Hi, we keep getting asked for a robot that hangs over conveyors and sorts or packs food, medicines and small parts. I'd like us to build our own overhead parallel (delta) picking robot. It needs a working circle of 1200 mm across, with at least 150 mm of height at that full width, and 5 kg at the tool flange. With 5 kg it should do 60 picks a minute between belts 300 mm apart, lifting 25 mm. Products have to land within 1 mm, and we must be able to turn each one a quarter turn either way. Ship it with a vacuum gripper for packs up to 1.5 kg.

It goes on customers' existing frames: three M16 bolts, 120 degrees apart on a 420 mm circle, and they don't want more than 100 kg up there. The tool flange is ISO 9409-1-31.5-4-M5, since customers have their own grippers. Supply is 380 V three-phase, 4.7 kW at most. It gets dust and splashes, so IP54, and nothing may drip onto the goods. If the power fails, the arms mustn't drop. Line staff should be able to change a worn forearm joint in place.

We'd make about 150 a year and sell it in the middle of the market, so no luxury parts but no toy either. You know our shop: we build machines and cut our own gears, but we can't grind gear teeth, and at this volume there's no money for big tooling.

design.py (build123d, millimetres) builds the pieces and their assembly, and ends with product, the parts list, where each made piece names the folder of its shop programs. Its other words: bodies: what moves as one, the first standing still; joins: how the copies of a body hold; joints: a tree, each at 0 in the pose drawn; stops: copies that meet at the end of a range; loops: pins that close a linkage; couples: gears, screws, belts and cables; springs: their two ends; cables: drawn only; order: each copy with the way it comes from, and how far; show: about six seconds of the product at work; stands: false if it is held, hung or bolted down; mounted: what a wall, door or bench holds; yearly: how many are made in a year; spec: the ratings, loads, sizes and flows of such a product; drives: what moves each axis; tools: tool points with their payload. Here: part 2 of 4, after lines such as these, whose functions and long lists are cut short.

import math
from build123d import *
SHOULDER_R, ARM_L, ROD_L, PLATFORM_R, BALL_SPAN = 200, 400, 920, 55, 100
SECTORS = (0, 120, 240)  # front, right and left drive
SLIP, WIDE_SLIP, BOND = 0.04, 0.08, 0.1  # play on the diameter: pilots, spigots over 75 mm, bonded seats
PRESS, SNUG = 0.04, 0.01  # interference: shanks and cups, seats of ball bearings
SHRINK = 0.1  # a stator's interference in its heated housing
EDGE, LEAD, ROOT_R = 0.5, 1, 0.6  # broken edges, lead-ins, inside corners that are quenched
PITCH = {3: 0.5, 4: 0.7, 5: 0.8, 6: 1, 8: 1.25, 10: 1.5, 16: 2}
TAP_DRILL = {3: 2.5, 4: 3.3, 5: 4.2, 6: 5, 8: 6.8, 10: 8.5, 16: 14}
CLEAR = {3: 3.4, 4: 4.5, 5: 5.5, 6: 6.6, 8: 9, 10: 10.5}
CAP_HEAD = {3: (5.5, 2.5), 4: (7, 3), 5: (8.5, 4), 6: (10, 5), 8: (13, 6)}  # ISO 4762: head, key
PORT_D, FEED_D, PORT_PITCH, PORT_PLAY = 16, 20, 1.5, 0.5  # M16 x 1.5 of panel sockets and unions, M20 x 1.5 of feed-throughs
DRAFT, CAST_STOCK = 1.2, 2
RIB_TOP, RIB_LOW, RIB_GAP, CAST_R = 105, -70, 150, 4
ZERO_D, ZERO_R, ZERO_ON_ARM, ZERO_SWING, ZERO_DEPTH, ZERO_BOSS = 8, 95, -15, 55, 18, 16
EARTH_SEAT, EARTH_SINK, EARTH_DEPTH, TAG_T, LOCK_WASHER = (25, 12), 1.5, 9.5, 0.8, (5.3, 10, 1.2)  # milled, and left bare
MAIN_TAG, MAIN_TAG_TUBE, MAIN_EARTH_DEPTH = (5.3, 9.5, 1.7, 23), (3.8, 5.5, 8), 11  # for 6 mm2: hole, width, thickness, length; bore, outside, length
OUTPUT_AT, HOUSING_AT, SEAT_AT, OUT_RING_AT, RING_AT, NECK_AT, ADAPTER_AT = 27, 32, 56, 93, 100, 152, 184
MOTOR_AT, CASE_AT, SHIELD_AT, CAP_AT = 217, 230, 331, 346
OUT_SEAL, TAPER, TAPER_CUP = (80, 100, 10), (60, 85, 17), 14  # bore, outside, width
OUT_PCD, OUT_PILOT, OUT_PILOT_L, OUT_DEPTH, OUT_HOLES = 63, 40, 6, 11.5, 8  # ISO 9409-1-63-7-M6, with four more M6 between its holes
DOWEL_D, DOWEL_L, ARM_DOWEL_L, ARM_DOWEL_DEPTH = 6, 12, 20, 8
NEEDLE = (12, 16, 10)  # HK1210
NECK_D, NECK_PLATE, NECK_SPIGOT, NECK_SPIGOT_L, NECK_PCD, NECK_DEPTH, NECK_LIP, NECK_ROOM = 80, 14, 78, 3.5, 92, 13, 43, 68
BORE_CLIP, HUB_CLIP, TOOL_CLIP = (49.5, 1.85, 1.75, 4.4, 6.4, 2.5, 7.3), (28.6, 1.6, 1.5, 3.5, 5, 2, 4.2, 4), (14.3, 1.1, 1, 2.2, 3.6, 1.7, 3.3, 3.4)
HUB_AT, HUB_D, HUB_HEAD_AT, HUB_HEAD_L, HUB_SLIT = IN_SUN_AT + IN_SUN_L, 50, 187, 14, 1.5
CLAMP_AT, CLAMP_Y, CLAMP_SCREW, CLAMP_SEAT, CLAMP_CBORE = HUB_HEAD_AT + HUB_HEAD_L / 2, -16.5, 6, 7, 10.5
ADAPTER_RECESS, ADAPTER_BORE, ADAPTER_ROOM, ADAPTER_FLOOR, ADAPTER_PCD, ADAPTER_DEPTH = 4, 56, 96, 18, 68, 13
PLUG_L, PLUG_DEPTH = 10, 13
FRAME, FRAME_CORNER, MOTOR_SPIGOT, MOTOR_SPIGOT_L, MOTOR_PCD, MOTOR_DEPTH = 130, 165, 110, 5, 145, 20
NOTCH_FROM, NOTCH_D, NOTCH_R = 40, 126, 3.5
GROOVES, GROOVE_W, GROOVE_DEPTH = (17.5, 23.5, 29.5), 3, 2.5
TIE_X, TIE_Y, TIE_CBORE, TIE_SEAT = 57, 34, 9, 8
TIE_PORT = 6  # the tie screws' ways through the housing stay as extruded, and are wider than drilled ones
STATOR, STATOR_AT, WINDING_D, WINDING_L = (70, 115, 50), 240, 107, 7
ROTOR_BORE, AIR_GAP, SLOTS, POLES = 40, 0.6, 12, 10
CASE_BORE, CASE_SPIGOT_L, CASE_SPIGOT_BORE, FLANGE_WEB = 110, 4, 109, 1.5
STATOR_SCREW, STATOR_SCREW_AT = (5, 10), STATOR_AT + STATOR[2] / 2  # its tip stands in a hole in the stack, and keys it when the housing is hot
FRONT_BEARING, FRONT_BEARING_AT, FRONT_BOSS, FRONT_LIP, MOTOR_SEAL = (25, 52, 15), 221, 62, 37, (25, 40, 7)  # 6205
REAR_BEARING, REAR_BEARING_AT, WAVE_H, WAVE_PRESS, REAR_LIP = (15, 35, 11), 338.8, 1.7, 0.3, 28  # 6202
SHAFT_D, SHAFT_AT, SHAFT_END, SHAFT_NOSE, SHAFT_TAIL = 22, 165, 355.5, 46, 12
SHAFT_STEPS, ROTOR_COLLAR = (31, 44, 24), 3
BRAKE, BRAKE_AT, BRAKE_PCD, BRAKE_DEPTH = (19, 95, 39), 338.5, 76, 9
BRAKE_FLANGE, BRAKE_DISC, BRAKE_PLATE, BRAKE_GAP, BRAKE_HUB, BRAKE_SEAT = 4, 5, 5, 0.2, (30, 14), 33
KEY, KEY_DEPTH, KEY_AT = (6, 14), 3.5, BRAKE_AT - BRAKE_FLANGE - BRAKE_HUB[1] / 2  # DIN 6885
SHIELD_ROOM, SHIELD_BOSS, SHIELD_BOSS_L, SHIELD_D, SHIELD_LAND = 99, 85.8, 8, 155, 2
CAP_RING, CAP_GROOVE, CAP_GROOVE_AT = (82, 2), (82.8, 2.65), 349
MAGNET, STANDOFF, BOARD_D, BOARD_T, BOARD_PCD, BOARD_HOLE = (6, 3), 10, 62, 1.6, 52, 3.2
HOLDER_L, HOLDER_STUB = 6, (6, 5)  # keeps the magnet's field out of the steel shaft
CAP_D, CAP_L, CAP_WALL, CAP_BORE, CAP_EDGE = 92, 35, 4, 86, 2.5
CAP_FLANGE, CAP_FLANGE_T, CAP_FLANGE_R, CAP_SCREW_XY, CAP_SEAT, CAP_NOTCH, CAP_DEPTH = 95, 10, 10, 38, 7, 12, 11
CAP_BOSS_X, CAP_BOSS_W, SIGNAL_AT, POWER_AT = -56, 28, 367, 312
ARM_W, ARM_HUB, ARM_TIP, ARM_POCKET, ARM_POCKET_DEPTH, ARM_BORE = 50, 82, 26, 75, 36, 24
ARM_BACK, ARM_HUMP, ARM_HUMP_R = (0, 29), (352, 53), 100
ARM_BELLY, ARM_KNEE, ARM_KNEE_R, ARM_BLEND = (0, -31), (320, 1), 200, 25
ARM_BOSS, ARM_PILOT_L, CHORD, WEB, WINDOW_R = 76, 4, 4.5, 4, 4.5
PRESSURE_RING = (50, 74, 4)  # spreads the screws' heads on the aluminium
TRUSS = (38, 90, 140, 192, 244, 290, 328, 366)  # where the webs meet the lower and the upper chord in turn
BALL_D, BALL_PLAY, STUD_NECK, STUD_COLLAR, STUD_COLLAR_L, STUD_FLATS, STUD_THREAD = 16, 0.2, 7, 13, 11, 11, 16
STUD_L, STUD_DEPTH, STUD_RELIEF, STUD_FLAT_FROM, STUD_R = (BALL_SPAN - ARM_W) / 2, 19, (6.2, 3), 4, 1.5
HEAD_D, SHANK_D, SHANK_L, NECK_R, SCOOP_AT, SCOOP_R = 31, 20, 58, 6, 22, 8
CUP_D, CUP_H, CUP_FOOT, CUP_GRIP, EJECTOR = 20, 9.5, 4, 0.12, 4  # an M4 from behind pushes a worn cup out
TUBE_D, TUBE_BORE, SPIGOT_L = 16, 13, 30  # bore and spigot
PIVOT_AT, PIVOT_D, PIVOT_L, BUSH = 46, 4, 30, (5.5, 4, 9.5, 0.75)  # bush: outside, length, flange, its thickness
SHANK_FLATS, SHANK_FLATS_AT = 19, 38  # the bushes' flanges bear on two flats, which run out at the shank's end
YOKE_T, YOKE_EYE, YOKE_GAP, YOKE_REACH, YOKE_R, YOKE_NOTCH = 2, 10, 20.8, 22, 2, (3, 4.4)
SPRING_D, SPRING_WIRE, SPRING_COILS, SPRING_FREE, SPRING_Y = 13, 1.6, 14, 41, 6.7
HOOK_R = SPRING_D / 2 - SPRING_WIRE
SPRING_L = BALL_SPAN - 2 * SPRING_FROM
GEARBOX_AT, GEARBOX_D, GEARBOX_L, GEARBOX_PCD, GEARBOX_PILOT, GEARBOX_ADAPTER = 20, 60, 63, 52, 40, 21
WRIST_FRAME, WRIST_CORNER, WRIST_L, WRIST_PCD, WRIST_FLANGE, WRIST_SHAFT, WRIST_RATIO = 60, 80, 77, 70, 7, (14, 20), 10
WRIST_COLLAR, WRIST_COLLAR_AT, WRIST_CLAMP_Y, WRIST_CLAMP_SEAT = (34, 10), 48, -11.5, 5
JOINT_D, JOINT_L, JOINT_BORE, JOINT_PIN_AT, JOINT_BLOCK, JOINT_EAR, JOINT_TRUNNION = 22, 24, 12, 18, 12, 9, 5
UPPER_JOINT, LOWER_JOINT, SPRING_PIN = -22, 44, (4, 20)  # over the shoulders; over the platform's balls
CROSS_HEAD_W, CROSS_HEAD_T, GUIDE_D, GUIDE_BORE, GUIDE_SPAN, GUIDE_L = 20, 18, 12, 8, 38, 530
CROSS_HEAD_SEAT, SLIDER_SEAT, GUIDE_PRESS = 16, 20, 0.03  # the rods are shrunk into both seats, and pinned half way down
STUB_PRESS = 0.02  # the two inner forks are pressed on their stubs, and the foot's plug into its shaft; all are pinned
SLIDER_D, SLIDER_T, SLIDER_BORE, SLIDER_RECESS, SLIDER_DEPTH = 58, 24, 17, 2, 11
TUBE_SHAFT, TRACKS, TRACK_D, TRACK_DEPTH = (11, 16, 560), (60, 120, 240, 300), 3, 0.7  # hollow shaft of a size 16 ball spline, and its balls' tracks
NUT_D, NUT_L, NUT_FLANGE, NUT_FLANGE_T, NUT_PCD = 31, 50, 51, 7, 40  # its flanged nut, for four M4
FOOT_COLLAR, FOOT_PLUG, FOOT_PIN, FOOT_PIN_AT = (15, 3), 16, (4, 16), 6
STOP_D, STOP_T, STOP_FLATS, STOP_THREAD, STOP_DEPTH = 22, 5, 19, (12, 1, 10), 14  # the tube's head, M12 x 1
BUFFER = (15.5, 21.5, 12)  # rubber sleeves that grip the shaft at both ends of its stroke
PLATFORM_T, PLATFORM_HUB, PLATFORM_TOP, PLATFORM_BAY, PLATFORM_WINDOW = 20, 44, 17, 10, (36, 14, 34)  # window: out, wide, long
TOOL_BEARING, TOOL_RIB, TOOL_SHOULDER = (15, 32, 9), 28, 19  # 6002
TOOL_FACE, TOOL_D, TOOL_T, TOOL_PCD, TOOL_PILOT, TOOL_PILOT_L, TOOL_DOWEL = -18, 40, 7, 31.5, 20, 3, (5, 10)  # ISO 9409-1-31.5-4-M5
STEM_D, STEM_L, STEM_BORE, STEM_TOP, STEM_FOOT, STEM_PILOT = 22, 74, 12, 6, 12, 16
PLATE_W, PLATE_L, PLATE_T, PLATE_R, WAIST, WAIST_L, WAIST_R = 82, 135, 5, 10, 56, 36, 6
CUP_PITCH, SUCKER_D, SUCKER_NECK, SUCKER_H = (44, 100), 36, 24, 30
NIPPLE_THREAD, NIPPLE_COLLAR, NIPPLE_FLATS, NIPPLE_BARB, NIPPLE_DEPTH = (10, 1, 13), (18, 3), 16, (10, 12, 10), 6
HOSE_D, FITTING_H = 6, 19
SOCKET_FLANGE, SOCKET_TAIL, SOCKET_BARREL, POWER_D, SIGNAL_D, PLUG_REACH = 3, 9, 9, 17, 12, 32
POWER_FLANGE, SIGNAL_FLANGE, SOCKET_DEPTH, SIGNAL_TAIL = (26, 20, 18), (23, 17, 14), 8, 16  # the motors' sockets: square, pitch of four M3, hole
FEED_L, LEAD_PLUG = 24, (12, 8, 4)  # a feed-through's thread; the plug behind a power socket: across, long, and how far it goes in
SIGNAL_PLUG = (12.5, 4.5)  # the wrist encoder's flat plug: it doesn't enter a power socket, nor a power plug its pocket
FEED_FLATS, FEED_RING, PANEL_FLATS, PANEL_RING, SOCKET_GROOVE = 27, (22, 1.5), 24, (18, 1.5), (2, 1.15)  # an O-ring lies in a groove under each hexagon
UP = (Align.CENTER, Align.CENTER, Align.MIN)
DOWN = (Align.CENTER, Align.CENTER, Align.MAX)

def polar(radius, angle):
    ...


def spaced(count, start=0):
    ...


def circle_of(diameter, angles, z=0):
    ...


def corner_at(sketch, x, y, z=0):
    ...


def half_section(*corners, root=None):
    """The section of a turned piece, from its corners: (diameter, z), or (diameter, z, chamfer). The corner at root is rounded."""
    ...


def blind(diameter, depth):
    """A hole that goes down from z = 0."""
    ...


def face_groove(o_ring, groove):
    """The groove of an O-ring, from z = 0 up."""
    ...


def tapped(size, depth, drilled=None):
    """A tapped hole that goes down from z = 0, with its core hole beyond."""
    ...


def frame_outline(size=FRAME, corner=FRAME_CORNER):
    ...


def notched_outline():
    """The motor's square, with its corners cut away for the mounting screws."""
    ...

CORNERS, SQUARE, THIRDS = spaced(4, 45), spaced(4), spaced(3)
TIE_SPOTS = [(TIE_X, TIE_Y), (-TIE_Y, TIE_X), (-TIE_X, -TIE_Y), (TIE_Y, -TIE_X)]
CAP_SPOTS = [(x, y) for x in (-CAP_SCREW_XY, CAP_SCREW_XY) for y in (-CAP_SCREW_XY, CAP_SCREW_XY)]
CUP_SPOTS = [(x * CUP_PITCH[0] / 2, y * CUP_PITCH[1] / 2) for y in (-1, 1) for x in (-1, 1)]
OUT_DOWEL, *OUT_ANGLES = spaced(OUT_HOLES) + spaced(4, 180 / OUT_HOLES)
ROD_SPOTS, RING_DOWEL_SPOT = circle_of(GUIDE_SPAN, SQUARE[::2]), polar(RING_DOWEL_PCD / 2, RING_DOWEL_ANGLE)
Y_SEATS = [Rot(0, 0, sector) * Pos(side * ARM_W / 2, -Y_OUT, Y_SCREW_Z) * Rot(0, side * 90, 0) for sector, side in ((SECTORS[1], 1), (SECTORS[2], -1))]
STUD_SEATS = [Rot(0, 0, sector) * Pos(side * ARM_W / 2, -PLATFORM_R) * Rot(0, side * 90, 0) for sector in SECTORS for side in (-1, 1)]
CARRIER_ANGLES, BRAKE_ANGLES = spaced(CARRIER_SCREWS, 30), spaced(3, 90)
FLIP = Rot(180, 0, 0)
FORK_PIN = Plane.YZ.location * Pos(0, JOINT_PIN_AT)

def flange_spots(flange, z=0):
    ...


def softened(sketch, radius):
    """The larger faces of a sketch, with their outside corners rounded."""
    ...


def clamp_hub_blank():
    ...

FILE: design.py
def make_clamp_hub():
    head = HUB_HEAD_AT - HUB_AT
    with BuildPart() as hub:
        revolve(clamp_hub_blank(), Axis.Z)
        with Locations((0, 0, head)):
            Box(HUB_D, HUB_D, HUB_SLIT, align=(Align.CENTER, Align.MAX, Align.MAX), mode=Mode.SUBTRACT)  # frees the jaws
            Box(HUB_SLIT, HUB_D, HUB_HEAD_L, align=(Align.CENTER, Align.MAX, Align.MIN), mode=Mode.SUBTRACT)
        with Locations(Plane.YZ.location * Pos(CLAMP_Y, CLAMP_AT - HUB_AT)):
            Cylinder(CLAMP_SCREW / 2, HUB_D, align=DOWN, mode=Mode.SUBTRACT)
            Cylinder(CLEAR[CLAMP_SCREW] / 2, HUB_D, align=UP, mode=Mode.SUBTRACT)
            with Locations((0, 0, CLAMP_SEAT)):
                Cylinder(CLAMP_CBORE / 2, HUB_D, align=UP, mode=Mode.SUBTRACT)
    return hub.part


def make_motor_adapter():
    length = MOTOR_AT - ADAPTER_AT
    with BuildPart() as adapter:
        extrude(frame_outline(), amount=length)
        chamfer(adapter.edges().group_by(Axis.Z)[0] + adapter.edges().group_by(Axis.Z)[-1], EDGE)
        Hole(ADAPTER_BORE / 2)
        Hole(NECK_D / 2, ADAPTER_RECESS)
        with Locations((0, 0, length)):
            Hole(MOTOR_SPIGOT / 2, MOTOR_SPIGOT_L + LEAD)
            Hole(ADAPTER_ROOM / 2, length - ADAPTER_FLOOR)
            with Locations(*circle_of(MOTOR_PCD, CORNERS)):
                add(tapped(8, MOTOR_DEPTH), mode=Mode.SUBTRACT)
        chamfer([e for e in adapter.edges().filter_by(GeomType.CIRCLE) if e.is_closed and e.radius > ADAPTER_BORE / 2 and e.arc_center.Z in (0, length)], EDGE)
        with Locations(*circle_of(ADAPTER_PCD, SQUARE)):
            Hole(CLEAR[5] / 2)
        with Locations(Plane.YZ.offset(FRAME / 2).location * Pos(CLAMP_Y, CLAMP_AT - ADAPTER_AT)):  # for the clamp screw's key
            add(tapped(10, PLUG_DEPTH, drilled=FRAME / 2), mode=Mode.SUBTRACT)
    return adapter.part


# ---- Servo motor
def motor_flange_section(outside):
    plate, bearing = CASE_AT - MOTOR_AT, FRONT_BEARING_AT - MOTOR_AT
    boss, seal = bearing + FRONT_BEARING[2], MOTOR_SEAL[2] - MOTOR_SPIGOT_L
    return half_section(
        (MOTOR_SPIGOT - WIDE_SLIP, -MOTOR_SPIGOT_L, LEAD), (MOTOR_SPIGOT - WIDE_SLIP, 0), (outside, 0), (outside, plate), (STATOR[1] - WIDE_SLIP, plate),
        (STATOR[1] - WIDE_SLIP, plate + CASE_SPIGOT_L, EDGE), (CASE_SPIGOT_BORE, plate + CASE_SPIGOT_L), (CASE_SPIGOT_BORE, plate + FLANGE_WEB),
        (FRONT_BOSS, plate + FLANGE_WEB), (FRONT_BOSS, boss, EDGE), (FRONT_BEARING[1] - SNUG, boss, EDGE),
        (FRONT_BEARING[1] - SNUG, bearing), (FRONT_LIP, bearing), (FRONT_LIP, seal), (MOTOR_SEAL[1], seal), (MOTOR_SEAL[1], -MOTOR_SPIGOT_L, EDGE))


def make_motor_flange():
    with BuildPart() as flange:
        revolve(motor_flange_section(FRAME_CORNER), Axis.Z)
        Box(FRAME, FRAME, FRAME, mode=Mode.INTERSECT)
        with Locations(*circle_of(MOTOR_PCD, CORNERS)):
            Hole(CLEAR[8] / 2)
        with Locations(*TIE_SPOTS):
            Hole(5 / 2)
    return flange.part


def case_outline():
    with BuildSketch() as outline:
        add(notched_outline())
        with PolarLocations(FRAME / 2, 4):
            with Locations(*[(0, side * y) for y in GROOVES for side in (-1, 1)]):
                SlotOverall(2 * GROOVE_DEPTH, GROOVE_W, mode=Mode.SUBTRACT)
    return outline.sketch


def case_bore():
    length, shoulder = SHIELD_AT - CASE_AT, STATOR_AT + STATOR[2] - CASE_AT
    return [(CASE_BORE, length, EDGE), (CASE_BORE, shoulder), (STATOR[1], shoulder), (STATOR[1], 0, EDGE)]


def make_motor_housing():
    with BuildPart() as housing:
        extrude(case_outline(), amount=SHIELD_AT - CASE_AT)
        revolve(half_section((FRAME_CORNER, 0), (FRAME_CORNER, SHIELD_AT - CASE_AT), *case_bore()), Axis.Z, mode=Mode.INTERSECT)
        with Locations(*TIE_SPOTS):
            Hole(TIE_PORT / 2)
        with Locations(Plane.ZY.offset(FRAME / 2).location * Pos(POWER_AT - CASE_AT, 0)):  # power socket
            Hole(POWER_FLANGE[2] / 2, FRAME / 4)
            with Locations(*flange_spots(POWER_FLANGE)):
                add(tapped(3, SOCKET_DEPTH), mode=Mode.SUBTRACT)
        with Locations(Plane.ZY.offset(FRAME / 2).location * Pos(STATOR_SCREW_AT - CASE_AT, 0)):
            Hole(STATOR_SCREW[0] / 2, FRAME / 4)
    return housing.part


def rear_shield_section():
    plate, brake, groove = CAP_AT - SHIELD_AT, BRAKE_AT - SHIELD_AT, CAP_GROOVE_AT - SHIELD_AT
    end, floor = plate + SHIELD_BOSS_L, REAR_BEARING_AT + REAR_BEARING[2] + WAVE_H - SHIELD_AT
    return half_section(
        (CASE_BORE - WIDE_SLIP, -CASE_SPIGOT_L, EDGE), (CASE_BORE - WIDE_SLIP, 0), (SHIELD_D, 0), (SHIELD_D, SHIELD_LAND), (NOTCH_D + 2 * LEAD, plate), (SHIELD_BOSS, plate), (SHIELD_BOSS, groove),
        (CAP_GROOVE[0], groove), (CAP_GROOVE[0], groove + CAP_GROOVE[1]), (SHIELD_BOSS, groove + CAP_GROOVE[1]), (SHIELD_BOSS, end, EDGE),
        (REAR_LIP, end), (REAR_LIP, floor), (REAR_BEARING[1], floor), (REAR_BEARING[1], brake, EDGE), (SHIELD_ROOM, brake), (SHIELD_ROOM, -CASE_SPIGOT_L))


def make_rear_shield():
    plate = CAP_AT - SHIELD_AT
    with BuildPart() as shield:
        revolve(rear_shield_section(), Axis.Z)
        extrude(notched_outline(), amount=FRAME, both=True, mode=Mode.INTERSECT)
        with Locations(*[(x, y, plate) for x, y in TIE_SPOTS]):
            CounterBoreHole(CLEAR[5] / 2, TIE_CBORE / 2, plate - TIE_SEAT)
        with Locations(*[(x, y, plate) for x, y in CAP_SPOTS]):
            add(tapped(4, CAP_DEPTH), mode=Mode.SUBTRACT)
        with Locations(*circle_of(BOARD_PCD, THIRDS, plate + SHIELD_BOSS_L)):
            add(tapped(3, SHIELD_BOSS_L), mode=Mode.SUBTRACT)
        with Locations(*[Pos(spot) * FLIP for spot in circle_of(BRAKE_PCD, BRAKE_ANGLES, BRAKE_AT - SHIELD_AT)]):
            add(tapped(4, BRAKE_DEPTH), mode=Mode.SUBTRACT)
    return shield.part


def motor_shaft_section():
    front, rotor, rear = FRONT_BEARING_AT + FRONT_BEARING[2] - SHAFT_AT, STATOR_AT - SHAFT_AT, REAR_BEARING_AT - SHAFT_AT
    collar, brake, end = rotor + STATOR[2], KEY_AT - KEY[1] / 2 - ROTOR_COLLAR - SHAFT_AT, SHAFT_END - SHAFT_AT
    return half_section(
        (0, 0), (SHAFT_D - SLIP / 2, 0, LEAD), (SHAFT_D - SLIP / 2, SHAFT_NOSE), (FRONT_BEARING[0] + SNUG, SHAFT_NOSE, LEAD), (FRONT_BEARING[0] + SNUG, front),
        (SHAFT_STEPS[0], front), (SHAFT_STEPS[0], rotor), (ROTOR_BORE - SLIP, rotor, EDGE), (ROTOR_BORE - SLIP, collar), (SHAFT_STEPS[1], collar),
        (SHAFT_STEPS[1], collar + ROTOR_COLLAR), (SHAFT_STEPS[2], collar + ROTOR_COLLAR), (SHAFT_STEPS[2], brake), (BRAKE[0] - SLIP, brake),
        (BRAKE[0] - SLIP, rear, EDGE), (REAR_BEARING[0] + SNUG, rear), (REAR_BEARING[0] + SNUG, rear + REAR_BEARING[2], EDGE), (SHAFT_TAIL, rear + REAR_BEARING[2]),
        (SHAFT_TAIL, end, EDGE), (HOLDER_STUB[0], end), (HOLDER_STUB[0], end - HOLDER_STUB[1] - EDGE), (0, end - HOLDER_STUB[1] - EDGE))


def make_motor_shaft():
    with BuildPart() as shaft:
        revolve(motor_shaft_section(), Axis.Z)
        with BuildSketch(Plane.ZX.offset(BRAKE[0] / 2 - KEY_DEPTH)):
            with Locations((KEY_AT - SHAFT_AT, 0)):
                SlotOverall(KEY[1], KEY[0])
        extrude(amount=KEY[0], mode=Mode.SUBTRACT)
    return shaft.part


def make_magnet_holder():
    (stub, reach), pocket = HOLDER_STUB, HOLDER_L - MAGNET[1]
    with BuildPart() as holder:
        revolve(half_section((0, -reach), (stub - SLIP, -reach, EDGE), (stub - SLIP, 0), (SHAFT_TAIL, 0), (SHAFT_TAIL, HOLDER_L, EDGE),
                             (MAGNET[0] + BOND, HOLDER_L), (MAGNET[0] + BOND, pocket), (0, pocket)), Axis.Z)
    return holder.part


def cap_room():
    with BuildPart() as room:
        with BuildSketch(Plane.XY.offset(-CAST_STOCK)):
            Circle(CAP_BORE / 2 - CAST_STOCK)
        extrude(amount=CAP_L - CAP_WALL + CAST_STOCK, taper=DRAFT)
        fillet(room.edges().sort_by(Axis.Z)[-1], CAP_EDGE)
    return room.part


def cap_casting(stock=0):
    """The cap before it is machined; the mould parts at its open face."""
    with BuildPart() as casting:
        with BuildSketch() as outline:
            Circle(CAP_D / 2)
            with Locations((CAP_BOSS_X - CAST_STOCK - EDGE, 0)):
                Rectangle(CAP_D / 2, CAP_BOSS_W, align=(Align.MIN, Align.CENTER))
            fillet([v for v in outline.vertices() if v.X < 0], CAST_R)
        extrude(amount=CAP_L, taper=DRAFT)
        fillet(casting.faces().sort_by(Axis.Z)[-1].edges(), CAP_EDGE)
        with BuildSketch():
            RectangleRounded(CAP_FLANGE, CAP_FLANGE, CAP_FLANGE_R)
        extrude(amount=CAP_FLANGE_T, taper=DRAFT)
        if stock:
            extrude(casting.faces().sort_by(Axis.Z)[0], amount=stock, taper=-DRAFT)
        add(cap_room(), mode=Mode.SUBTRACT)
    return casting.part


def cap_notches():
    """The flange's corners are cut down for the screws' heads."""
    with BuildSketch(Plane.XY.offset(CAP_SEAT)) as notches:
        with PolarLocations(math.hypot(*CAP_SPOTS[0]) + CAP_NOTCH / 2, len(CORNERS), CORNERS[0]):
            SlotCenterToCenter(CAP_NOTCH, CAP_NOTCH)
    return notches.sketch


def make_encoder_cap():
    with BuildPart() as cap:
        add(cap_casting())
        Hole(CAP_BORE / 2, SHIELD_BOSS_L + LEAD)
        Cone(CAP_BORE / 2 + LEAD, CAP_BORE / 2 - LEAD, 2 * LEAD, align=UP, mode=Mode.SUBTRACT)
        extrude(cap_notches(), amount=CAP_FLANGE_T - CAP_SEAT, mode=Mode.SUBTRACT)
        with Locations(*CAP_SPOTS):
            Hole(CLEAR[4] / 2)
        with Locations(Plane.ZY.offset(-CAP_BOSS_X).location * Pos(SIGNAL_AT - CAP_AT, 0)):  # encoder socket
            Box(2 * CAP_L, CAP_BOSS_W, CAST_R, align=UP, mode=Mode.SUBTRACT)
            Hole(SIGNAL_FLANGE[2] / 2, CAP_D / 4)
            with Locations(*flange_spots(SIGNAL_FLANGE)):
                add(tapped(3, SOCKET_DEPTH), mode=Mode.SUBTRACT)
    return cap.part


def make_encoder_board():
    with BuildPart() as board:
        Cylinder(BOARD_D / 2, BOARD_T, align=UP)
        with Locations(*circle_of(BOARD_PCD, THIRDS)):
            Hole(BOARD_HOLE / 2)
    return board.part


# ---- Upper arm: x along it, y down
def tip_tangent(point, side):
    """Where a line from the point touches the arm's round tip."""
    dx, dy = point[0] - ARM_L, point[1]
    angle = math.degrees(math.atan2(dy, dx) - side * math.acos(ARM_TIP / 2 / math.hypot(dx, dy)))
    x, y = polar(ARM_TIP / 2, angle)
    return ARM_L + x, y


def arm_outline():
    upper, lower = tip_tangent(ARM_HUMP, 1), tip_tangent(ARM_KNEE, -1)
    with BuildSketch() as outline:
        with BuildLine():
            Polyline(*[(x, -y) for x, y in (lower, ARM_KNEE, ARM_BELLY, ARM_BACK, ARM_HUMP, upper)])
            ThreePointArc((upper[0], -upper[1]), (ARM_L + ARM_TIP / 2, 0), (lower[0], -lower[1]))
        make_face()
        fillet(corner_at(outline, ARM_HUMP[0], -ARM_HUMP[1]), ARM_HUMP_R)
        fillet(corner_at(outline, ARM_KNEE[0], -ARM_KNEE[1]), ARM_KNEE_R)
        Circle(ARM_HUB / 2)
        fillet([v for v in outline.vertices() if 0 < v.X < ARM_HUB / 2], ARM_BLEND)
    return outline.sketch


def arm_windows():
    with BuildSketch() as windows:
        offset(arm_outline(), -CHORD)
        nodes = []
        for i, x in enumerate(TRUSS):
            heights = [v.Y for v in windows.sketch_local.intersect(Edge.make_line((x, -ARM_HUB), (x, ARM_HUB))).vertices()]
            nodes.append((x, min(heights) if i % 2 else max(heights)))
        Rectangle(2 * TRUSS[0], 2 * ARM_HUB, mode=Mode.SUBTRACT)
        Circle(ARM_HUB / 2 + LEAD, mode=Mode.SUBTRACT)
        with Locations((ARM_L, 0)):
            Circle(ARM_TIP / 2, mode=Mode.SUBTRACT)
        with Locations(polar(ZERO_R, ZERO_ON_ARM)):
            Circle(ZERO_BOSS / 2, mode=Mode.SUBTRACT)
        for start, end in zip(nodes, nodes[1:]):
            reach = (Vector(end) - Vector(start)).normalized() * WEB
            SlotArc(Edge.make_line(Vector(start) - reach, Vector(end) + reach), WEB, mode=Mode.SUBTRACT)
    return Sketch(softened(windows.sketch, WINDOW_R))

def make_upper_arm():
    with BuildPart() as arm:
        extrude(arm_outline(), amount=ARM_W / 2, both=True)
        chamfer(arm.edges().group_by(Axis.Z)[0] + arm.edges().group_by(Axis.Z)[-1], EDGE)
        extrude(arm_windows(), amount=ARM_W / 2, both=True, mode=Mode.SUBTRACT)
        revolve(half_section((0, ARM_W / 2), (ARM_BOSS, ARM_W / 2), (ARM_BOSS, OUTPUT_AT), (OUT_PILOT - SLIP, OUTPUT_AT),
                             (OUT_PILOT - SLIP, OUTPUT_AT + ARM_PILOT_L, EDGE), (0, OUTPUT_AT + ARM_PILOT_L)), Axis.Z)  # ISO 9409-1-63-7-M6
        with Locations((0, 0, -ARM_W / 2)):
            Hole(ARM_POCKET / 2, ARM_POCKET_DEPTH)
        Hole(ARM_BORE / 2)
        with Locations(*circle_of(OUT_PCD, OUT_ANGLES)):
            Hole(CLEAR[6] / 2)
        with Locations(polar(OUT_PCD / 2, OUT_DOWEL)):
            Hole(DOWEL_D / 2)
        with Locations(polar(ZERO_R, ZERO_ON_ARM)):
            Hole(ZERO_D / 2)
        with Locations(Pos(ARM_L, 0, ARM_W / 2), Pos(ARM_L, 0, -ARM_W / 2) * FLIP):
            add(tapped(8, STUD_DEPTH, drilled=ARM_W), mode=Mode.SUBTRACT)
    return arm.part


def pressure_ring_outline():
    with BuildSketch() as outline:
        Circle(PRESSURE_RING[1] / 2)
        Circle(PRESSURE_RING[0] / 2, mode=Mode.SUBTRACT)
        with Locations(*circle_of(OUT_PCD, OUT_ANGLES)):
            Circle(CLEAR[6] / 2, mode=Mode.SUBTRACT)
    return outline.sketch


def make_pressure_ring():
    with BuildPart() as ring:
        extrude(pressure_ring_outline(), amount=PRESSURE_RING[2])
    return ring.part


# ---- Forearms
def ball_stud_section(ball=BALL_D):
    meet, cone = STUD_L - math.sqrt(ball**2 - STUD_NECK**2) / 2, STUD_COLLAR_L + (STUD_COLLAR - STUD_NECK) / 2
    with BuildSketch(Plane.XZ) as section:
        with BuildLine():
            Polyline((0, STUD_L + ball / 2), (0, -STUD_THREAD), (8 / 2 - LEAD, -STUD_THREAD), (8 / 2, LEAD - STUD_THREAD), (8 / 2, -STUD_RELIEF[1]),
                     (STUD_RELIEF[0] / 2, -STUD_RELIEF[1]), (STUD_RELIEF[0] / 2, 0), (STUD_COLLAR / 2, 0), (STUD_COLLAR / 2, STUD_COLLAR_L),
                     (STUD_NECK / 2, cone), (STUD_NECK / 2, meet))
            ThreePointArc((STUD_NECK / 2, meet), (ball / 2, STUD_L), (0, STUD_L + ball / 2))
        make_face()
        fillet([corner_at(section, STUD_NECK / 2, z) for z in (cone, meet)], STUD_R)
    return section.sketch


def make_ball_stud():
    with BuildPart() as stud:
        revolve(ball_stud_section(), Axis.Z)
        with Locations(*[(x * (STUD_FLATS + STUD_COLLAR) / 2, 0, STUD_FLAT_FROM) for x in (-1, 1)]):  # spanner flats
            Box(STUD_COLLAR, STUD_COLLAR, STUD_COLLAR_L - LEAD, align=UP, mode=Mode.SUBTRACT)
    return stud.part


def socket_section():
    meet, spigot = math.sqrt(HEAD_D**2 - SHANK_D**2) / 2, (TUBE_BORE - 2 * BOND) / 2
    with BuildSketch(Plane.XZ) as section:
        with BuildLine():
            Polyline((0, -HEAD_D / 2), (0, SHANK_L + SPIGOT_L), (spigot - LEAD, SHANK_L + SPIGOT_L), (spigot, SHANK_L + SPIGOT_L - LEAD), (spigot, SHANK_L),
                     (SHANK_D / 2 - LEAD, SHANK_L), (SHANK_D / 2, SHANK_L - LEAD), (SHANK_D / 2, meet))
            ThreePointArc((SHANK_D / 2, meet), (HEAD_D / 2, 0), (0, -HEAD_D / 2))
        make_face()
        fillet(corner_at(section, SHANK_D / 2, meet), NECK_R)
    return section.sketch


def make_socket():
    with BuildPart() as socket:
        revolve(socket_section(), Axis.Z)
        with BuildSketch(Plane.XZ) as scoop:  # the open face, which runs out into the shank
            with Locations((0, SCOOP_AT)):
                Rectangle(HEAD_D, 2 * HEAD_D, align=(Align.MIN, Align.MAX))
            fillet(corner_at(scoop, 0, SCOOP_AT), SCOOP_R)
        extrude(amount=HEAD_D, both=True, mode=Mode.SUBTRACT)
        with Locations(Plane.YZ):
            Hole(CUP_D / 2, CUP_H)
            Hole(EJECTOR / 2)
            Cone(CUP_D / 2 - EDGE, CUP_D / 2 + EDGE, 2 * EDGE, align=DOWN, mode=Mode.SUBTRACT)
        with Locations(*[(0, side * (SHANK_FLATS + SHANK_D) / 2, SHANK_FLATS_AT) for side in (-1, 1)]):
            Box(SHANK_D, SHANK_D, SHANK_L, align=UP, mode=Mode.SUBTRACT)
        with Locations(Plane.XZ.location * Pos(0, PIVOT_AT)):
            Hole(PIVOT_D / 2)
    return socket.part


def make_socket_cup():  # pressing it in takes up half of the ball's play, and the springs keep it on its floor
    with BuildPart() as cup:
        revolve(half_section((0, 0), (CUP_D + CUP_GRIP, 0), (CUP_D + CUP_GRIP, -CUP_H, CUP_FOOT), (0, -CUP_H)), Axis.Z)
        Sphere((BALL_D + BALL_PLAY) / 2, mode=Mode.SUBTRACT)
    return cup.part


def make_spring_yoke():
    """It pivots about y and reaches along x."""
    with BuildPart() as yoke:
        with BuildSketch() as strap:
            for grow, mode in ((YOKE_T, Mode.ADD), (0, Mode.SUBTRACT)):
                RectangleRounded(2 * (YOKE_REACH + grow), YOKE_GAP + 2 * grow, YOKE_R + grow, mode=mode)
        extrude(amount=YOKE_EYE, both=True)
        with BuildSketch(Plane.XZ):
            Rectangle(2 * YOKE_REACH, YOKE_NOTCH[1], align=(Align.MIN, Align.CENTER))
            Circle(YOKE_EYE / 2)
            Circle(BUSH[0] / 2, mode=Mode.SUBTRACT)
        extrude(amount=YOKE_GAP, both=True, mode=Mode.INTERSECT)
        with Locations((YOKE_REACH, 0, 0)):  # the tongue keeps the two hooks apart
            Box(YOKE_T, 2 * (SPRING_Y - YOKE_NOTCH[0] / 2), YOKE_EYE, align=(Align.MIN, Align.CENTER, Align.CENTER))
    return yoke.part


def make_tension_spring():
    coil = SPRING_D - SPRING_WIRE
    with BuildPart() as spring:
        with BuildSketch():
            Circle(SPRING_D / 2)
            Circle(HOOK_R, mode=Mode.SUBTRACT)
        extrude(amount=SPRING_L)
        with Locations(*[(0, 0, z) for z in (0, SPRING_L)]):  # the eyes of its hooks
            Box(coil - SPRING_WIRE / 2, SPRING_D, 2 * coil, mode=Mode.SUBTRACT)
    return spring.part


# ---- Telescopic shaft: z from the end of its universal joint
def stub_corners():
    return (0, JOINT_BORE - JOINT_L), (JOINT_BORE + STUB_PRESS, JOINT_BORE - JOINT_L, EDGE), (JOINT_BORE + STUB_PRESS, 0)


def cross_head_outline():
    with BuildSketch() as outline:
        SlotCenterToCenter(GUIDE_SPAN, CROSS_HEAD_W)
    return outline.sketch


def make_cross_head():
    with BuildPart() as head:
        extrude(cross_head_outline(), amount=CROSS_HEAD_T)
        with Locations(*[(x, y, CROSS_HEAD_T) for x, y, _ in ROD_SPOTS]):
            Hole((GUIDE_D - GUIDE_PRESS) / 2, CROSS_HEAD_SEAT)
        chamfer(head.edges().group_by(Axis.Z)[-1], EDGE)
        revolve(half_section(*stub_corners(), (0, 0)), Axis.Z)
        with Locations(Pos(0, 0, -JOINT_L) * FORK_PIN, *[Pos(x, y, CROSS_HEAD_T - CROSS_HEAD_SEAT / 2) * Rot(90, 0, 0) for x, y, _ in ROD_SPOTS]):
            Hole(SPRING_PIN[0] / 2)
    return head.part


def make_guide_rod():
    with BuildPart() as rod:
        add(ring(GUIDE_BORE, GUIDE_D, GUIDE_L))
        with Locations(Plane.XZ.location * Pos(0, CROSS_HEAD_SEAT / 2), Plane.YZ.location * Pos(0, GUIDE_L - SLIDER_SEAT / 2)):
            Hole(SPRING_PIN[0] / 2)
    return rod.part


def slider_blank():
    floor, recess = SLIDER_T - SLIDER_RECESS, NUT_FLANGE + BOND
    return half_section((SLIDER_D, 0, LEAD), (SLIDER_D, SLIDER_T, LEAD), (recess, SLIDER_T, EDGE), (recess, floor), (SLIDER_BORE, floor, EDGE), (SLIDER_BORE, 0))


def make_slider():
    with BuildPart() as slider:
        revolve(slider_blank(), Axis.Z)
        with Locations(*[Pos(spot) * FLIP for spot in ROD_SPOTS]):
            add(blind(GUIDE_D - GUIDE_PRESS, SLIDER_SEAT), mode=Mode.SUBTRACT)
            Cone(GUIDE_D / 2 - EDGE, GUIDE_D / 2 + EDGE, 2 * EDGE, align=DOWN, mode=Mode.SUBTRACT)
        with Locations(Plane.YZ.location * Pos(0, SLIDER_SEAT / 2)):
            Hole(SPRING_PIN[0] / 2)
        with Locations(*circle_of(NUT_PCD, CORNERS, SLIDER_T - SLIDER_RECESS)):
            add(tapped(4, SLIDER_DEPTH), mode=Mode.SUBTRACT)
    return slider.part


def tube_head_section():
    size, pitch, length = STOP_THREAD
    return half_section((0, -length), (size, -length, LEAD), (size, -2 * pitch), (size - 1.5 * pitch, -2 * pitch), (size - 1.5 * pitch, 0),
                        (STOP_D, 0), (STOP_D, STOP_T, EDGE), (0, STOP_T))


def make_tube_head():  # it backs the upper buffer; unscrewed, it lets the shaft out of its nut
    with BuildPart() as head:
        revolve(tube_head_section(), Axis.Z)
        Box(STOP_FLATS, 2 * STOP_D, 2 * STOP_D, mode=Mode.INTERSECT)
    return head.part


def tube_foot_section():
    (collar, thick), plug = FOOT_COLLAR, TUBE_SHAFT[0] + STUB_PRESS
    return half_section(*stub_corners(), (collar, 0), (collar, thick), (plug, thick), (plug, thick + FOOT_PLUG, EDGE), (0, thick + FOOT_PLUG))


def make_tube_foot():
    with BuildPart() as foot:
        revolve(tube_foot_section(), Axis.Z)
        with Locations(Pos(0, 0, -JOINT_L) * FORK_PIN, Plane.YZ.location * Pos(0, FOOT_COLLAR[1] + FOOT_PIN_AT)):
            Hole(SPRING_PIN[0] / 2)
    return foot.part


def make_buffer():
    return ring(*BUFFER)


# ---- Platform and gripper
def platform_outline():
    with BuildSketch() as outline:
        with PolarLocations(0, len(SECTORS)):
            Rectangle(ARM_W, PLATFORM_R + PLATFORM_T / 2, align=(Align.CENTER, Align.MAX))
        fillet([v for v in outline.vertices() if math.hypot(v.X, v.Y) < PLATFORM_R], PLATFORM_BAY)
    return outline.sketch


def platform_windows():
    with BuildSketch() as windows:
        with PolarLocations(PLATFORM_WINDOW[0], len(SECTORS), start_angle=-90):
            SlotOverall(PLATFORM_WINDOW[2], PLATFORM_WINDOW[1], rotation=90)
    return windows.sketch


def make_platform():
    with BuildPart() as platform:
        extrude(platform_outline(), amount=PLATFORM_T / 2, both=True)
        chamfer([e for e in platform.edges().filter_by(Plane.XY) if math.hypot(e.center().X, e.center().Y) > PLATFORM_R], PLATFORM_T / 5)
        Cylinder(PLATFORM_HUB / 2, PLATFORM_TOP, align=UP)
        extrude(platform_windows(), amount=PLATFORM_T, both=True, mode=Mode.SUBTRACT)
        low, top, seat = -PLATFORM_T / 2, PLATFORM_TOP, TOOL_BEARING[1] - SNUG
        Hole(TOOL_RIB / 2)
        with Locations((0, 0, low), (0, 0, top)):
            Hole(seat / 2, TOOL_BEARING[2])
        chamfer([e for e in platform.edges().filter_by(GeomType.CIRCLE) if e.radius == seat / 2 and e.arc_center.Z in (low, top)], EDGE)
        with Locations(*STUD_SEATS):
            add(tapped(8, STUD_DEPTH, drilled=ARM_W), mode=Mode.SUBTRACT)
        with Locations(*Y_SEATS):
            Hole(3 / 2, ARM_W / 4)
    return platform.part


def tool_shaft_section():
    seat, clip, fork = -PLATFORM_T / 2 - TOOL_FACE, PLATFORM_TOP - TOOL_FACE, LOWER_JOINT - JOINT_L - TOOL_FACE
    journal, end = TOOL_BEARING[0] + SNUG, fork + JOINT_L - JOINT_BORE
    return half_section(
        (TOOL_D, 0, EDGE), (TOOL_D, TOOL_T, EDGE), (TOOL_SHOULDER, TOOL_T), (TOOL_SHOULDER, seat), (journal, seat), (journal, clip),
        (TOOL_CLIP[0], clip), (TOOL_CLIP[0], clip + TOOL_CLIP[1]), (journal, clip + TOOL_CLIP[1]), (journal, fork, EDGE),
        (JOINT_BORE - SLIP, fork), (JOINT_BORE - SLIP, end, EDGE), (0, end), (0, TOOL_PILOT_L + EDGE), (TOOL_PILOT, TOOL_PILOT_L + EDGE), (TOOL_PILOT, 0, EDGE))


def make_tool_shaft():
    with BuildPart() as shaft:
        revolve(tool_shaft_section(), Axis.Z)
        with Locations(*circle_of(TOOL_PCD, SQUARE)):  # ISO 9409-1-31.5-4-M5
            Hole(5 / 2)
        with Locations(polar(TOOL_PCD / 2, CORNERS[0])):
            Hole(TOOL_DOWEL[0] / 2)
        with Locations(Plane.YZ.location * Pos(0, LOWER_JOINT - JOINT_PIN_AT - TOOL_FACE)):
            Hole(SPRING_PIN[0] / 2)
    return shaft.part


def tool_stem_section():
    return half_section(
        (STEM_PILOT - SLIP, -TOOL_PILOT_L, EDGE), (STEM_PILOT - SLIP, 0), (TOOL_D, 0, EDGE), (TOOL_D, STEM_FOOT), (STEM_D, STEM_FOOT),
        (STEM_D, STEM_L - STEM_TOP), (TOOL_D, STEM_L - STEM_TOP), (TOOL_D, STEM_L, EDGE), (TOOL_PILOT - SLIP, STEM_L),
        (TOOL_PILOT - SLIP, STEM_L + TOOL_PILOT_L, EDGE), (STEM_BORE, STEM_L + TOOL_PILOT_L), (STEM_BORE, -TOOL_PILOT_L))


def make_tool_stem():
    with BuildPart() as stem:
        revolve(tool_stem_section(), Axis.Z)
        with Locations(*circle_of(TOOL_PCD, SQUARE)):  # the key reaches the upper screws through the foot
            Hole(CLEAR[5] / 2)
        with Locations(*circle_of(TOOL_PCD, CORNERS)):
            Hole(5 / 2, STEM_FOOT)
        with Locations((*polar(TOOL_PCD / 2, CORNERS[0]), STEM_L)):
            Hole(TOOL_DOWEL[0] / 2, STEM_TOP)
    return stem.part


def cup_plate_outline():
    with BuildSketch() as outline:
        RectangleRounded(PLATE_W, PLATE_L, PLATE_R)
        with Locations((-(PLATE_W + WAIST) / 2, 0), ((PLATE_W + WAIST) / 2, 0)):
            Rectangle(PLATE_W, WAIST_L, mode=Mode.SUBTRACT)
        fillet([v for v in outline.vertices() if abs(v.Y) < WAIST_L], WAIST_R)
        Circle((STEM_PILOT + 2 * BOND) / 2, mode=Mode.SUBTRACT)
        with Locations(*circle_of(TOOL_PCD, CORNERS)):
            Circle(CLEAR[5] / 2 - EDGE / 5, mode=Mode.SUBTRACT)
        with Locations(*CUP_SPOTS):
            Circle(CLEAR[10] / 2, mode=Mode.SUBTRACT)
    return outline.sketch


def make_cup_plate():
    with BuildPart() as plate:
        extrude(cup_plate_outline(), amount=PLATE_T)
    return plate.part


def cup_stem_section():
    (thread, pitch, length), (collar, thick), (neck, barb, reach) = NIPPLE_THREAD, NIPPLE_COLLAR, NIPPLE_BARB
    end = -thick - reach
    return half_section(
        (neck - LEAD, end), (barb, end + thick), (barb, end + thick + LEAD), (neck, end + thick + LEAD), (neck, -thick), (collar, -thick), (collar, 0),
        (thread - 1.5 * pitch, 0), (thread - 1.5 * pitch, 2 * pitch), (thread, 2 * pitch), (thread, length, LEAD), (TAP_DRILL[5], length), (TAP_DRILL[5], end))


def make_cup_stem():
    with BuildPart() as stem:
        revolve(cup_stem_section(), Axis.Z)
        Box(NIPPLE_FLATS, SUCKER_D, SUCKER_D, mode=Mode.INTERSECT)
        with Locations((0, 0, NIPPLE_THREAD[2])):
            Hole(5 / 2, NIPPLE_DEPTH)
    return stem.part


# ---- Bought parts, to catalogue sizes
def ring(bore, outside, width):
    with BuildPart() as part:
        Cylinder(outside / 2, width, align=UP)
        Hole(bore / 2)
    return part.part


def hexagon(flats, z=0):
    with BuildSketch(Plane.XY.offset(z)) as outline:
        RegularPolygon(flats / 2, 6, major_radius=False)
    return outline.sketch


def make_cap_screw(size, length):
    head, key = CAP_HEAD[size]
    with BuildPart() as screw:
        revolve(half_section((0, -length), (size, -length, size / 8), (size, 0), (head, 0), (head, size, size / 12), (0, size)), Axis.Z)
        extrude(hexagon(key, size), amount=-0.55 * size, mode=Mode.SUBTRACT)
    return screw.part


def make_screw_plug(size, length):
    with BuildPart() as plug:
        revolve(half_section((0, -length), (size, -length, 0.06 * size), (size, 0), (0, 0)), Axis.Z)
        extrude(hexagon(size / 2), amount=-0.4 * size, mode=Mode.SUBTRACT)
    return plug.part


def make_nut(size, flats, height):
    with BuildPart() as nut:
        extrude(hexagon(flats), amount=height)
        Hole(size / 2)
    return nut.part


def make_dowel(size, length):
    with BuildPart() as dowel:
        Cylinder(size / 2, length, align=UP)
        chamfer(dowel.edges().filter_by(GeomType.CIRCLE), size / 10)
    return dowel.part


def make_spring_pin(size, length, wall=0.8, taper=0.75, slot=0.48):
    with BuildPart() as pin:
        with Locations((0, 0, -length / 2)):
            Cylinder(size / 2, length)
            chamfer(pin.edges().filter_by(GeomType.CIRCLE), taper, 0.5 * wall)
            Cylinder(size / 2 - wall, length, mode=Mode.SUBTRACT)
        with Locations((0, -size / 2, -length / 2)):
            Box(slot, size, length, mode=Mode.SUBTRACT)
    return pin.part


def make_inner_ring(bore, outside, width, corner=0.3):
    race = bore + 0.32 * (outside - bore)
    with BuildPart() as inner:
        revolve(half_section((bore, 0, corner), (race, 0), (race, width), (bore, width, corner)), Axis.Z)
    return inner.part


def make_outer_ring(bore, outside, width, corner=0.3):
    race = bore + 0.32 * (outside - bore) + 2 * corner
    with BuildPart() as outer:
        revolve(half_section((race, 0), (outside, 0, corner), (outside, width, corner), (race, width)), Axis.Z)
    return outer.part


TAPER_RACE, TAPER_LEAN, TAPER_ROLLER, TAPER_ROLLERS = 76.6, 13, (4.6, 11), 28


def make_taper_cup():
    wide = TAPER_RACE + 2 * TAPER_CUP * math.tan(math.radians(TAPER_LEAN))
    with BuildPart() as cup:
        revolve(half_section((TAPER_RACE, 0), (TAPER[1], 0, EDGE), (TAPER[1], TAPER_CUP), (wide, TAPER_CUP)), Axis.Z)
    return cup.part


def make_taper_cone():
    lean, (roller, long) = math.radians(TAPER_LEAN), TAPER_ROLLER
    race = lambda z, inward: TAPER_RACE + 2 * z * math.tan(lean) - 2 * inward / math.cos(lean)
    middle, low, high = 8.5, 2.5, 14.5
    with BuildPart() as cone:
        revolve(half_section((TAPER[0], 0, EDGE), (race(low, roller) + 1.5, 0), (race(low, roller) + 1.5, low), (race(low, roller - 0.1), low), (race(high, roller - 0.1), high),
                             (race(high, roller) + 3, high), (race(high, roller) + 3, TAPER[2]), (TAPER[0], TAPER[2], EDGE)), Axis.Z)
        with PolarLocations(race(middle, roller / 2 + 0.04) / 2, TAPER_ROLLERS):
            with Locations(Pos(0, 0, middle) * Rot(0, TAPER_LEAN, 0)):
                Cylinder(roller / 2, long)
    return cone.part


NEEDLE_D, NEEDLES, NEEDLE_WALL = 1.5, 22, 0.5


def make_needle_cup():
    bore, outside, width = NEEDLE
    with BuildPart() as cup:
        Cylinder(outside / 2, width)
        fillet(cup.edges().filter_by(GeomType.CIRCLE), 0.8 * NEEDLE_WALL)
        Cylinder(outside / 2 - NEEDLE_WALL, width - 2 * NEEDLE_WALL, mode=Mode.SUBTRACT)
        Cylinder(bore / 2 + 0.2 * NEEDLE_D, width, mode=Mode.SUBTRACT)  # the lips keep the cage in
    return Pos(0, 0, width / 2) * cup.part


def make_needles():
    middle, room = (NEEDLE[0] + NEEDLE_D) / 2, NEEDLE[2] - 2 * NEEDLE_WALL
    with BuildPart() as needles:
        Cylinder(middle + 0.25 * NEEDLE_D, room - 0.2)  # the cage
        Cylinder(middle - 0.2 * NEEDLE_D, room, mode=Mode.SUBTRACT)
        with PolarLocations(middle, NEEDLES):
            Cylinder(NEEDLE_D / 2 - 0.01, room - 0.4 * NEEDLE_D - 0.6)
    return Pos(0, 0, NEEDLE[2] / 2) * needles.part


def make_lip_seal(shaft, outside, width):
    """Its air side lies on z = 0."""
    room = outside - shaft
    case = [(0.93, 0), (1, 0.1), (1, 0.9), (0.93, 1), (0.76, 1), (0.72, 0.95), (0.72, 0.28)]
    lip = [(0.3, 0.28), (0.25, 0.42), (0.4, 0.6), (0.4, 0.8), (0.3, 0.95), (0.23, 0.95), (0, 0.72), (0.205, 0.28), (0.22, 0)]
    with BuildPart() as seal:
        revolve(half_section(*[(shaft + a * room, b * width) for a, b in case], *[(shaft + 2 * a * width, b * width) for a, b in lip]), Axis.Z)
    return seal.part


def make_shaft_circlip(groove, _, thick, back, lug, hole, gap, wide):
    inner, across = groove / 2, gap / 2 + wide / 2
    with BuildPart() as clip:
        with BuildSketch() as flat:
            with Locations((0, 0.2 * back)):
                Circle(inner + 0.8 * back)  # it thins toward its lugs
            with Locations((-across, -0.6 * inner), (across, -0.6 * inner)):
                Rectangle(wide, inner + lug, align=(Align.CENTER, Align.MAX))
            Circle(inner + lug, mode=Mode.INTERSECT)
            Circle(inner, mode=Mode.SUBTRACT)
            Rectangle(gap, inner + 2 * lug, align=(Align.CENTER, Align.MAX), mode=Mode.SUBTRACT)
            fillet(flat.vertices(), 0.15 * back)
            down = math.sqrt((inner + lug - hole) ** 2 - across**2)
            with Locations((-across, -down), (across, -down)):
                Circle(hole / 2, mode=Mode.SUBTRACT)
        extrude(amount=thick)
    return clip.part


def make_bore_circlip(groove, _, thick, back, lug, hole, gap):
    outer = groove / 2
    reach, across = outer - lug + hole, gap / 2 + hole
    turn = math.asin(across / reach)
    with BuildPart() as clip:
        with BuildSketch() as flat:
            Circle(outer + back)
            with Locations((0, -0.2 * back)):
                Circle(outer - 0.8 * back, mode=Mode.SUBTRACT)
            with Locations(Rot(0, 0, math.degrees(turn)) * Pos(-gap / 4, -outer)):
                Rectangle(2 * hole + gap / 2, 2 * lug)
            mirror(about=Plane.YZ)
            Circle(outer, mode=Mode.INTERSECT)
            Rectangle(gap, 2 * outer, align=(Align.CENTER, Align.MAX), mode=Mode.SUBTRACT)
            fillet(flat.vertices(), 0.2 * back)
            with Locations(*[(side * across, -reach * math.cos(turn)) for side in (-1, 1)]):
                Circle(hole / 2, mode=Mode.SUBTRACT)
        extrude(amount=thick)
    return clip.part


def make_o_ring(bore, cord):
    with BuildPart() as o_ring:
        Torus((bore + cord) / 2, cord / 2)
    return o_ring.part


def make_wave_washer():
    turns, wave = [math.radians(a) for a in spaced(36)], (WAVE_H + WAVE_PRESS - 0.4) / 2
    rim = lambda r: Edge.make_spline([(r * math.cos(a), r * math.sin(a), wave + wave * math.cos(3 * a)) for a in turns], periodic=True)
    with BuildPart() as washer:
        extrude(Face.make_surface_from_curves(rim(14.5), rim(17.3)), amount=0.4, dir=(0, 0, 1))
    return washer.part


def make_key():
    with BuildPart() as key:
        with BuildSketch():
            SlotOverall(KEY[1], KEY[0])
        extrude(amount=KEY[0])
    return key.part


def make_stator():
    with BuildPart() as stack:
        add(ring(STATOR[0], STATOR[1] + SHRINK, STATOR[2]))
        with Locations(Plane.ZY.offset(FRAME / 2).location * Pos(STATOR_SCREW_AT - STATOR_AT, 0)):
            Hole((STATOR_SCREW[0] + BOND) / 2, STATOR_SCREW[1])
        with PolarLocations(STATOR[0] / 2, SLOTS):
            Box(4, 2.5, STATOR[2], align=UP, mode=Mode.SUBTRACT)
    return stack.part


def make_windings():
    with BuildPart() as windings:
        for z in (-WINDING_L, STATOR[2]):
            with Locations((0, 0, z)):
                add(ring(STATOR[0] + 5, WINDING_D, WINDING_L))
        ends = windings.edges().filter_by(GeomType.CIRCLE).group_by(Axis.Z)
        chamfer(ends[0] + ends[-1], 2)
        with Locations((0, 0, -WINDING_L), (0, 0, STATOR[2] + WINDING_L)):
            with PolarLocations(WINDING_D / 2, SLOTS):
                Box(WINDING_D / 2, 2, 1.5 * WINDING_L, mode=Mode.SUBTRACT)
    return windings.part


def make_rotor():
    with BuildPart() as rotor:
        add(ring(ROTOR_BORE, STATOR[0] - 2 * AIR_GAP, STATOR[2]))
        with PolarLocations(STATOR[0] / 2, POLES):
            Box(8, 2, STATOR[2], align=UP, mode=Mode.SUBTRACT)
    return rotor.part


def make_brake_body():
    coil = BRAKE_FLANGE + BRAKE_DISC + BRAKE_PLATE + BRAKE_GAP
    with BuildPart() as body:
        add(ring(BRAKE_HUB[0] + 1, BRAKE[1], BRAKE_FLANGE))
        with Locations((0, 0, coil)):
            add(ring(BRAKE_HUB[0] + 1, BRAKE[1], BRAKE[2] - coil))
        with Locations(*circle_of(BRAKE_PCD, [-a for a in BRAKE_ANGLES])):
            Cylinder(4, coil + 1, align=UP)
            with Locations((0, 0, BRAKE[2])):
                CounterBoreHole(CLEAR[4] / 2, 4, BRAKE[2] - BRAKE_SEAT)
    return body.part


def make_brake_plate():
    with BuildPart() as plate:
        add(ring(BRAKE_HUB[0] + 1, BRAKE[1] - 1, BRAKE_PLATE))
        with Locations(*circle_of(BRAKE_PCD, [-a for a in BRAKE_ANGLES])):
            Hole(4.2)
    return plate.part


def make_brake_disc():
    with BuildPart() as disc:
        Cylinder(BRAKE_PCD / 2 - 5, BRAKE_DISC, align=UP)
        Cylinder(BRAKE_HUB[0] / 2, BRAKE_HUB[1], align=UP)
        Hole(BRAKE[0] / 2)
        chamfer([e for e in disc.edges().filter_by(GeomType.CIRCLE) if e.radius == BRAKE[0] / 2], LEAD)
        Box(KEY[0], BRAKE[0] / 2 + 2.8, BRAKE_HUB[1], align=(Align.CENTER, Align.MAX, Align.MIN), mode=Mode.SUBTRACT)
    return disc.part


def make_standoff(size=3, flats=5.5, stud=6):
    undercut = 1.5 * PITCH[size]
    with BuildPart() as standoff:
        Cylinder(0.59 * flats, STANDOFF, align=UP)
        chamfer(standoff.edges().filter_by(GeomType.CIRCLE), 0.08 * flats)
        with BuildSketch():
            RegularPolygon(flats / 2, 6, major_radius=False, rotation=30)
        extrude(amount=STANDOFF, mode=Mode.INTERSECT)
        with Locations((0, 0, STANDOFF)):
            Cylinder(size / 2, stud, align=DOWN, mode=Mode.SUBTRACT)
        Cylinder(size / 2 - 0.65 * PITCH[size], undercut, align=DOWN)
        with Locations((0, 0, -undercut)):
            Cylinder(size / 2, stud - undercut, align=DOWN)
        chamfer(standoff.edges().group_by(Axis.Z)[0], 0.6 * PITCH[size])
    return standoff.part


def socket_mouth(barrel):
    """The barrel that takes a cable plug, from z = 0 up."""
    with BuildPart() as mouth:
        Cylinder(barrel / 2, SOCKET_BARREL, align=UP)
        with Locations((0, 0, SOCKET_BARREL)):
            Hole(barrel / 2 - 1.5, 6)
            with Locations((barrel / 2 - 1.5, 0)):
                Box(1.5, 1.5, 6, align=DOWN)  # its key
    return mouth.part


def make_lead_plug():
    """It goes in along z, from z = 0."""
    size, length, depth = LEAD_PLUG
    with BuildPart() as plug:
        with BuildSketch(Plane.XY.offset(depth)):
            Circle(size / 2)
            with Locations((size / 2, 0)):
                Rectangle(2, size, mode=Mode.SUBTRACT)  # its key
        extrude(amount=-length)
    return plug.part


def make_encoder_lead_plug():
    """It goes in along z, from z = 0."""
    _, length, depth = LEAD_PLUG
    with BuildPart() as plug:
        with BuildSketch(Plane.XY.offset(depth)):
            Rectangle(*SIGNAL_PLUG)
            with Locations((0, SIGNAL_PLUG[1] / 2)):
                Rectangle(3, 2)  # its key
        extrude(amount=-length)
    return plug.part


def make_panel_socket(barrel, plug):
    with BuildPart() as socket:
        extrude(hexagon(PANEL_FLATS), amount=SOCKET_FLANGE)
        add(face_groove(PANEL_RING, SOCKET_GROOVE), mode=Mode.SUBTRACT)
        Cylinder(PORT_D / 2, SOCKET_TAIL, align=DOWN)
        add(Pos(0, 0, SOCKET_FLANGE) * socket_mouth(barrel))
        add(Pos(0, 0, -SOCKET_TAIL) * plug, mode=Mode.SUBTRACT)
    return socket.part


def make_flange_socket(barrel, flange, tail, plugged=False):
    with BuildPart() as socket:
        with BuildSketch():
            RectangleRounded(flange[0], flange[0], 2.5)
        extrude(amount=SOCKET_FLANGE)
        with Locations(*flange_spots(flange)):
            Hole(CLEAR[3] / 2)
        Cylinder(flange[2] / 2 - BOND, tail, align=DOWN)
        add(Pos(0, 0, SOCKET_FLANGE) * socket_mouth(barrel))
        if plugged:
            add(Pos(0, 0, -tail) * make_lead_plug(), mode=Mode.SUBTRACT)
    return socket.part


def make_feed_through(barrel):
    with BuildPart() as socket:
        extrude(hexagon(FEED_FLATS), amount=SOCKET_FLANGE)
        add(face_groove(FEED_RING, SOCKET_GROOVE), mode=Mode.SUBTRACT)
        Cylinder(FEED_D / 2, FEED_L, align=DOWN)
        with Locations(Pos(0, 0, SOCKET_FLANGE), Pos(0, 0, -FEED_L) * FLIP):
            add(socket_mouth(barrel))
    return socket.part


def plug_outlet(barrel):
    return PLUG_REACH, 0, barrel / 2 + 3


def make_angled_plug(barrel):
    """It seats on its socket's barrel at z = 0, and its cable leaves along x."""
    with BuildPart() as plug:
        revolve(half_section((0, 0), (barrel, 0), (barrel, -8), (barrel + 5, -8, EDGE), (barrel + 5, 2, EDGE), (barrel + 2, 2), (barrel + 2, barrel + 4, 2), (0, barrel + 4)), Axis.Z)
        with Locations(Pos(plug_outlet(barrel)) * Rot(0, 90, 0)):
            Cylinder(barrel / 2, PLUG_REACH, align=DOWN)
    return plug.part


def make_air_bulkhead():
    with BuildPart() as union:
        extrude(hexagon(19), amount=SOCKET_FLANGE)
        Cylinder(PORT_D / 2, 2 * SOCKET_TAIL, align=DOWN)
        Cylinder(6, SOCKET_FLANGE + SOCKET_BARREL, align=UP)
        Hole(HOSE_D / 2 + 0.1)
    return union.part


EARTH_BARREL = (16.5, 0, 2.5)  # where its lead enters

def make_earth_tag():
    with BuildPart() as tag:
        with BuildSketch():
            Circle(4.75)
            Rectangle(16, 4.5, align=(Align.MIN, Align.CENTER))
            Circle(2.65, mode=Mode.SUBTRACT)
        extrude(amount=TAG_T)
        with Locations(Pos(EARTH_BARREL) * Rot(0, 90, 0)):
            Cylinder(2.3, 9, align=DOWN)
    return tag.part


def make_main_earth_tag():
    (hole, wide, thick, length), (bore, outside, barrel) = MAIN_TAG, MAIN_TAG_TUBE
    mouth = length - wide / 2
    with BuildPart() as tag:
        with BuildSketch():
            Circle(wide / 2)
            Polygon((0, -wide / 2), (wide / 2, -wide / 2), (mouth - barrel + LEAD, -bore / 2), (mouth - barrel + LEAD, bore / 2), (wide / 2, wide / 2), (0, wide / 2), align=None)
            Circle(hole / 2, mode=Mode.SUBTRACT)
        extrude(amount=thick)
        with Locations(Pos(mouth, 0, outside / 2) * Rot(0, 90, 0)):
            Cylinder(outside / 2, barrel + LEAD, align=DOWN)
            Hole(bore / 2, barrel)
    return tag.part


WRIST_CLAMP = Pos(WRIST_CLAMP_SEAT, WRIST_CLAMP_Y, WRIST_COLLAR_AT + WRIST_COLLAR[1] / 2) * Rot(0, 90, 0)


def make_wrist_gearbox():
    with BuildPart() as case:
        Cylinder(GEARBOX_D / 2, GEARBOX_L, align=UP)
        Cylinder(GEARBOX_PILOT / 2 - SLIP / 2, 3, align=DOWN)
        extrude(Pos(0, 0, GEARBOX_L) * frame_outline(WRIST_FRAME, WRIST_CORNER), amount=-GEARBOX_ADAPTER)
        Hole(20.2 / 2)
        with Locations((0, 0, GEARBOX_L)):
            Hole(50 / 2, 4)
            Hole(WRIST_COLLAR[0] / 2 + 3, GEARBOX_L - WRIST_COLLAR_AT + LEAD)
            with Locations(*circle_of(WRIST_PCD, CORNERS)):
                Hole(2, 12)
        with Locations(*circle_of(GEARBOX_PCD, CORNERS)):
            Cylinder(2.5, 12, align=UP, mode=Mode.SUBTRACT)
        with Locations(WRIST_CLAMP):  # for the clamp screw and its key
            Cylinder(4, WRIST_FRAME, align=UP, mode=Mode.SUBTRACT)
    return case.part


def make_wrist_gearbox_output():
    end = UPPER_JOINT + JOINT_L - JOINT_BORE - GEARBOX_AT
    with BuildPart() as shaft:
        revolve(half_section((0, end), (JOINT_BORE - SLIP, end, EDGE), (JOINT_BORE - SLIP, -3), (20, -3), (20, 30), (10.2, 30), (10.2, 20), (0, 20)), Axis.Z)
        with Locations(Pos(0, 0, UPPER_JOINT - GEARBOX_AT) * FORK_PIN):
            Hole(SPRING_PIN[0] / 2)
    return shaft.part


def make_wrist_gearbox_input():
    (collar, thick), floor = WRIST_COLLAR, GEARBOX_L - WRIST_SHAFT[1] - LEAD
    with BuildPart() as hub:
        revolve(half_section((0, 20.2), (10, 20.2), (10, 30.2), (20, 30.2), (20, WRIST_COLLAR_AT), (collar, WRIST_COLLAR_AT), (collar, WRIST_COLLAR_AT + thick),
                             (WRIST_SHAFT[0], WRIST_COLLAR_AT + thick), (WRIST_SHAFT[0], floor), (0, floor)), Axis.Z)
        with Locations((0, 0, floor)):
            Box(HUB_SLIT, collar, GEARBOX_L, align=(Align.CENTER, Align.MAX, Align.MIN), mode=Mode.SUBTRACT)
        with Locations(WRIST_CLAMP):
            Hole(2)
            Hole(CLEAR[4] / 2, WRIST_CLAMP_SEAT)
            Cylinder(3.7, collar, align=UP, mode=Mode.SUBTRACT)
    return hub.part


def make_wrist_motor():
    with BuildPart() as case:
        extrude(frame_outline(WRIST_FRAME, WRIST_CORNER), amount=WRIST_L)
        Cylinder(50 / 2 - SLIP / 2, 3, align=DOWN)
        with Locations(*circle_of(WRIST_PCD, CORNERS, WRIST_FLANGE)):
            Box(12, 12, WRIST_L, align=UP, mode=Mode.SUBTRACT)
            Hole(CLEAR[4] / 2)
        Hole(WRIST_SHAFT[0] / 2 + 0.1, WRIST_L - 15)
    return case.part


def make_wrist_rotor():
    with BuildPart() as rotor:
        revolve(half_section((0, -WRIST_SHAFT[1]), (WRIST_SHAFT[0] - SLIP / 2, -WRIST_SHAFT[1], EDGE), (WRIST_SHAFT[0] - SLIP / 2, WRIST_L - 16), (0, WRIST_L - 16)), Axis.Z)
    return rotor.part
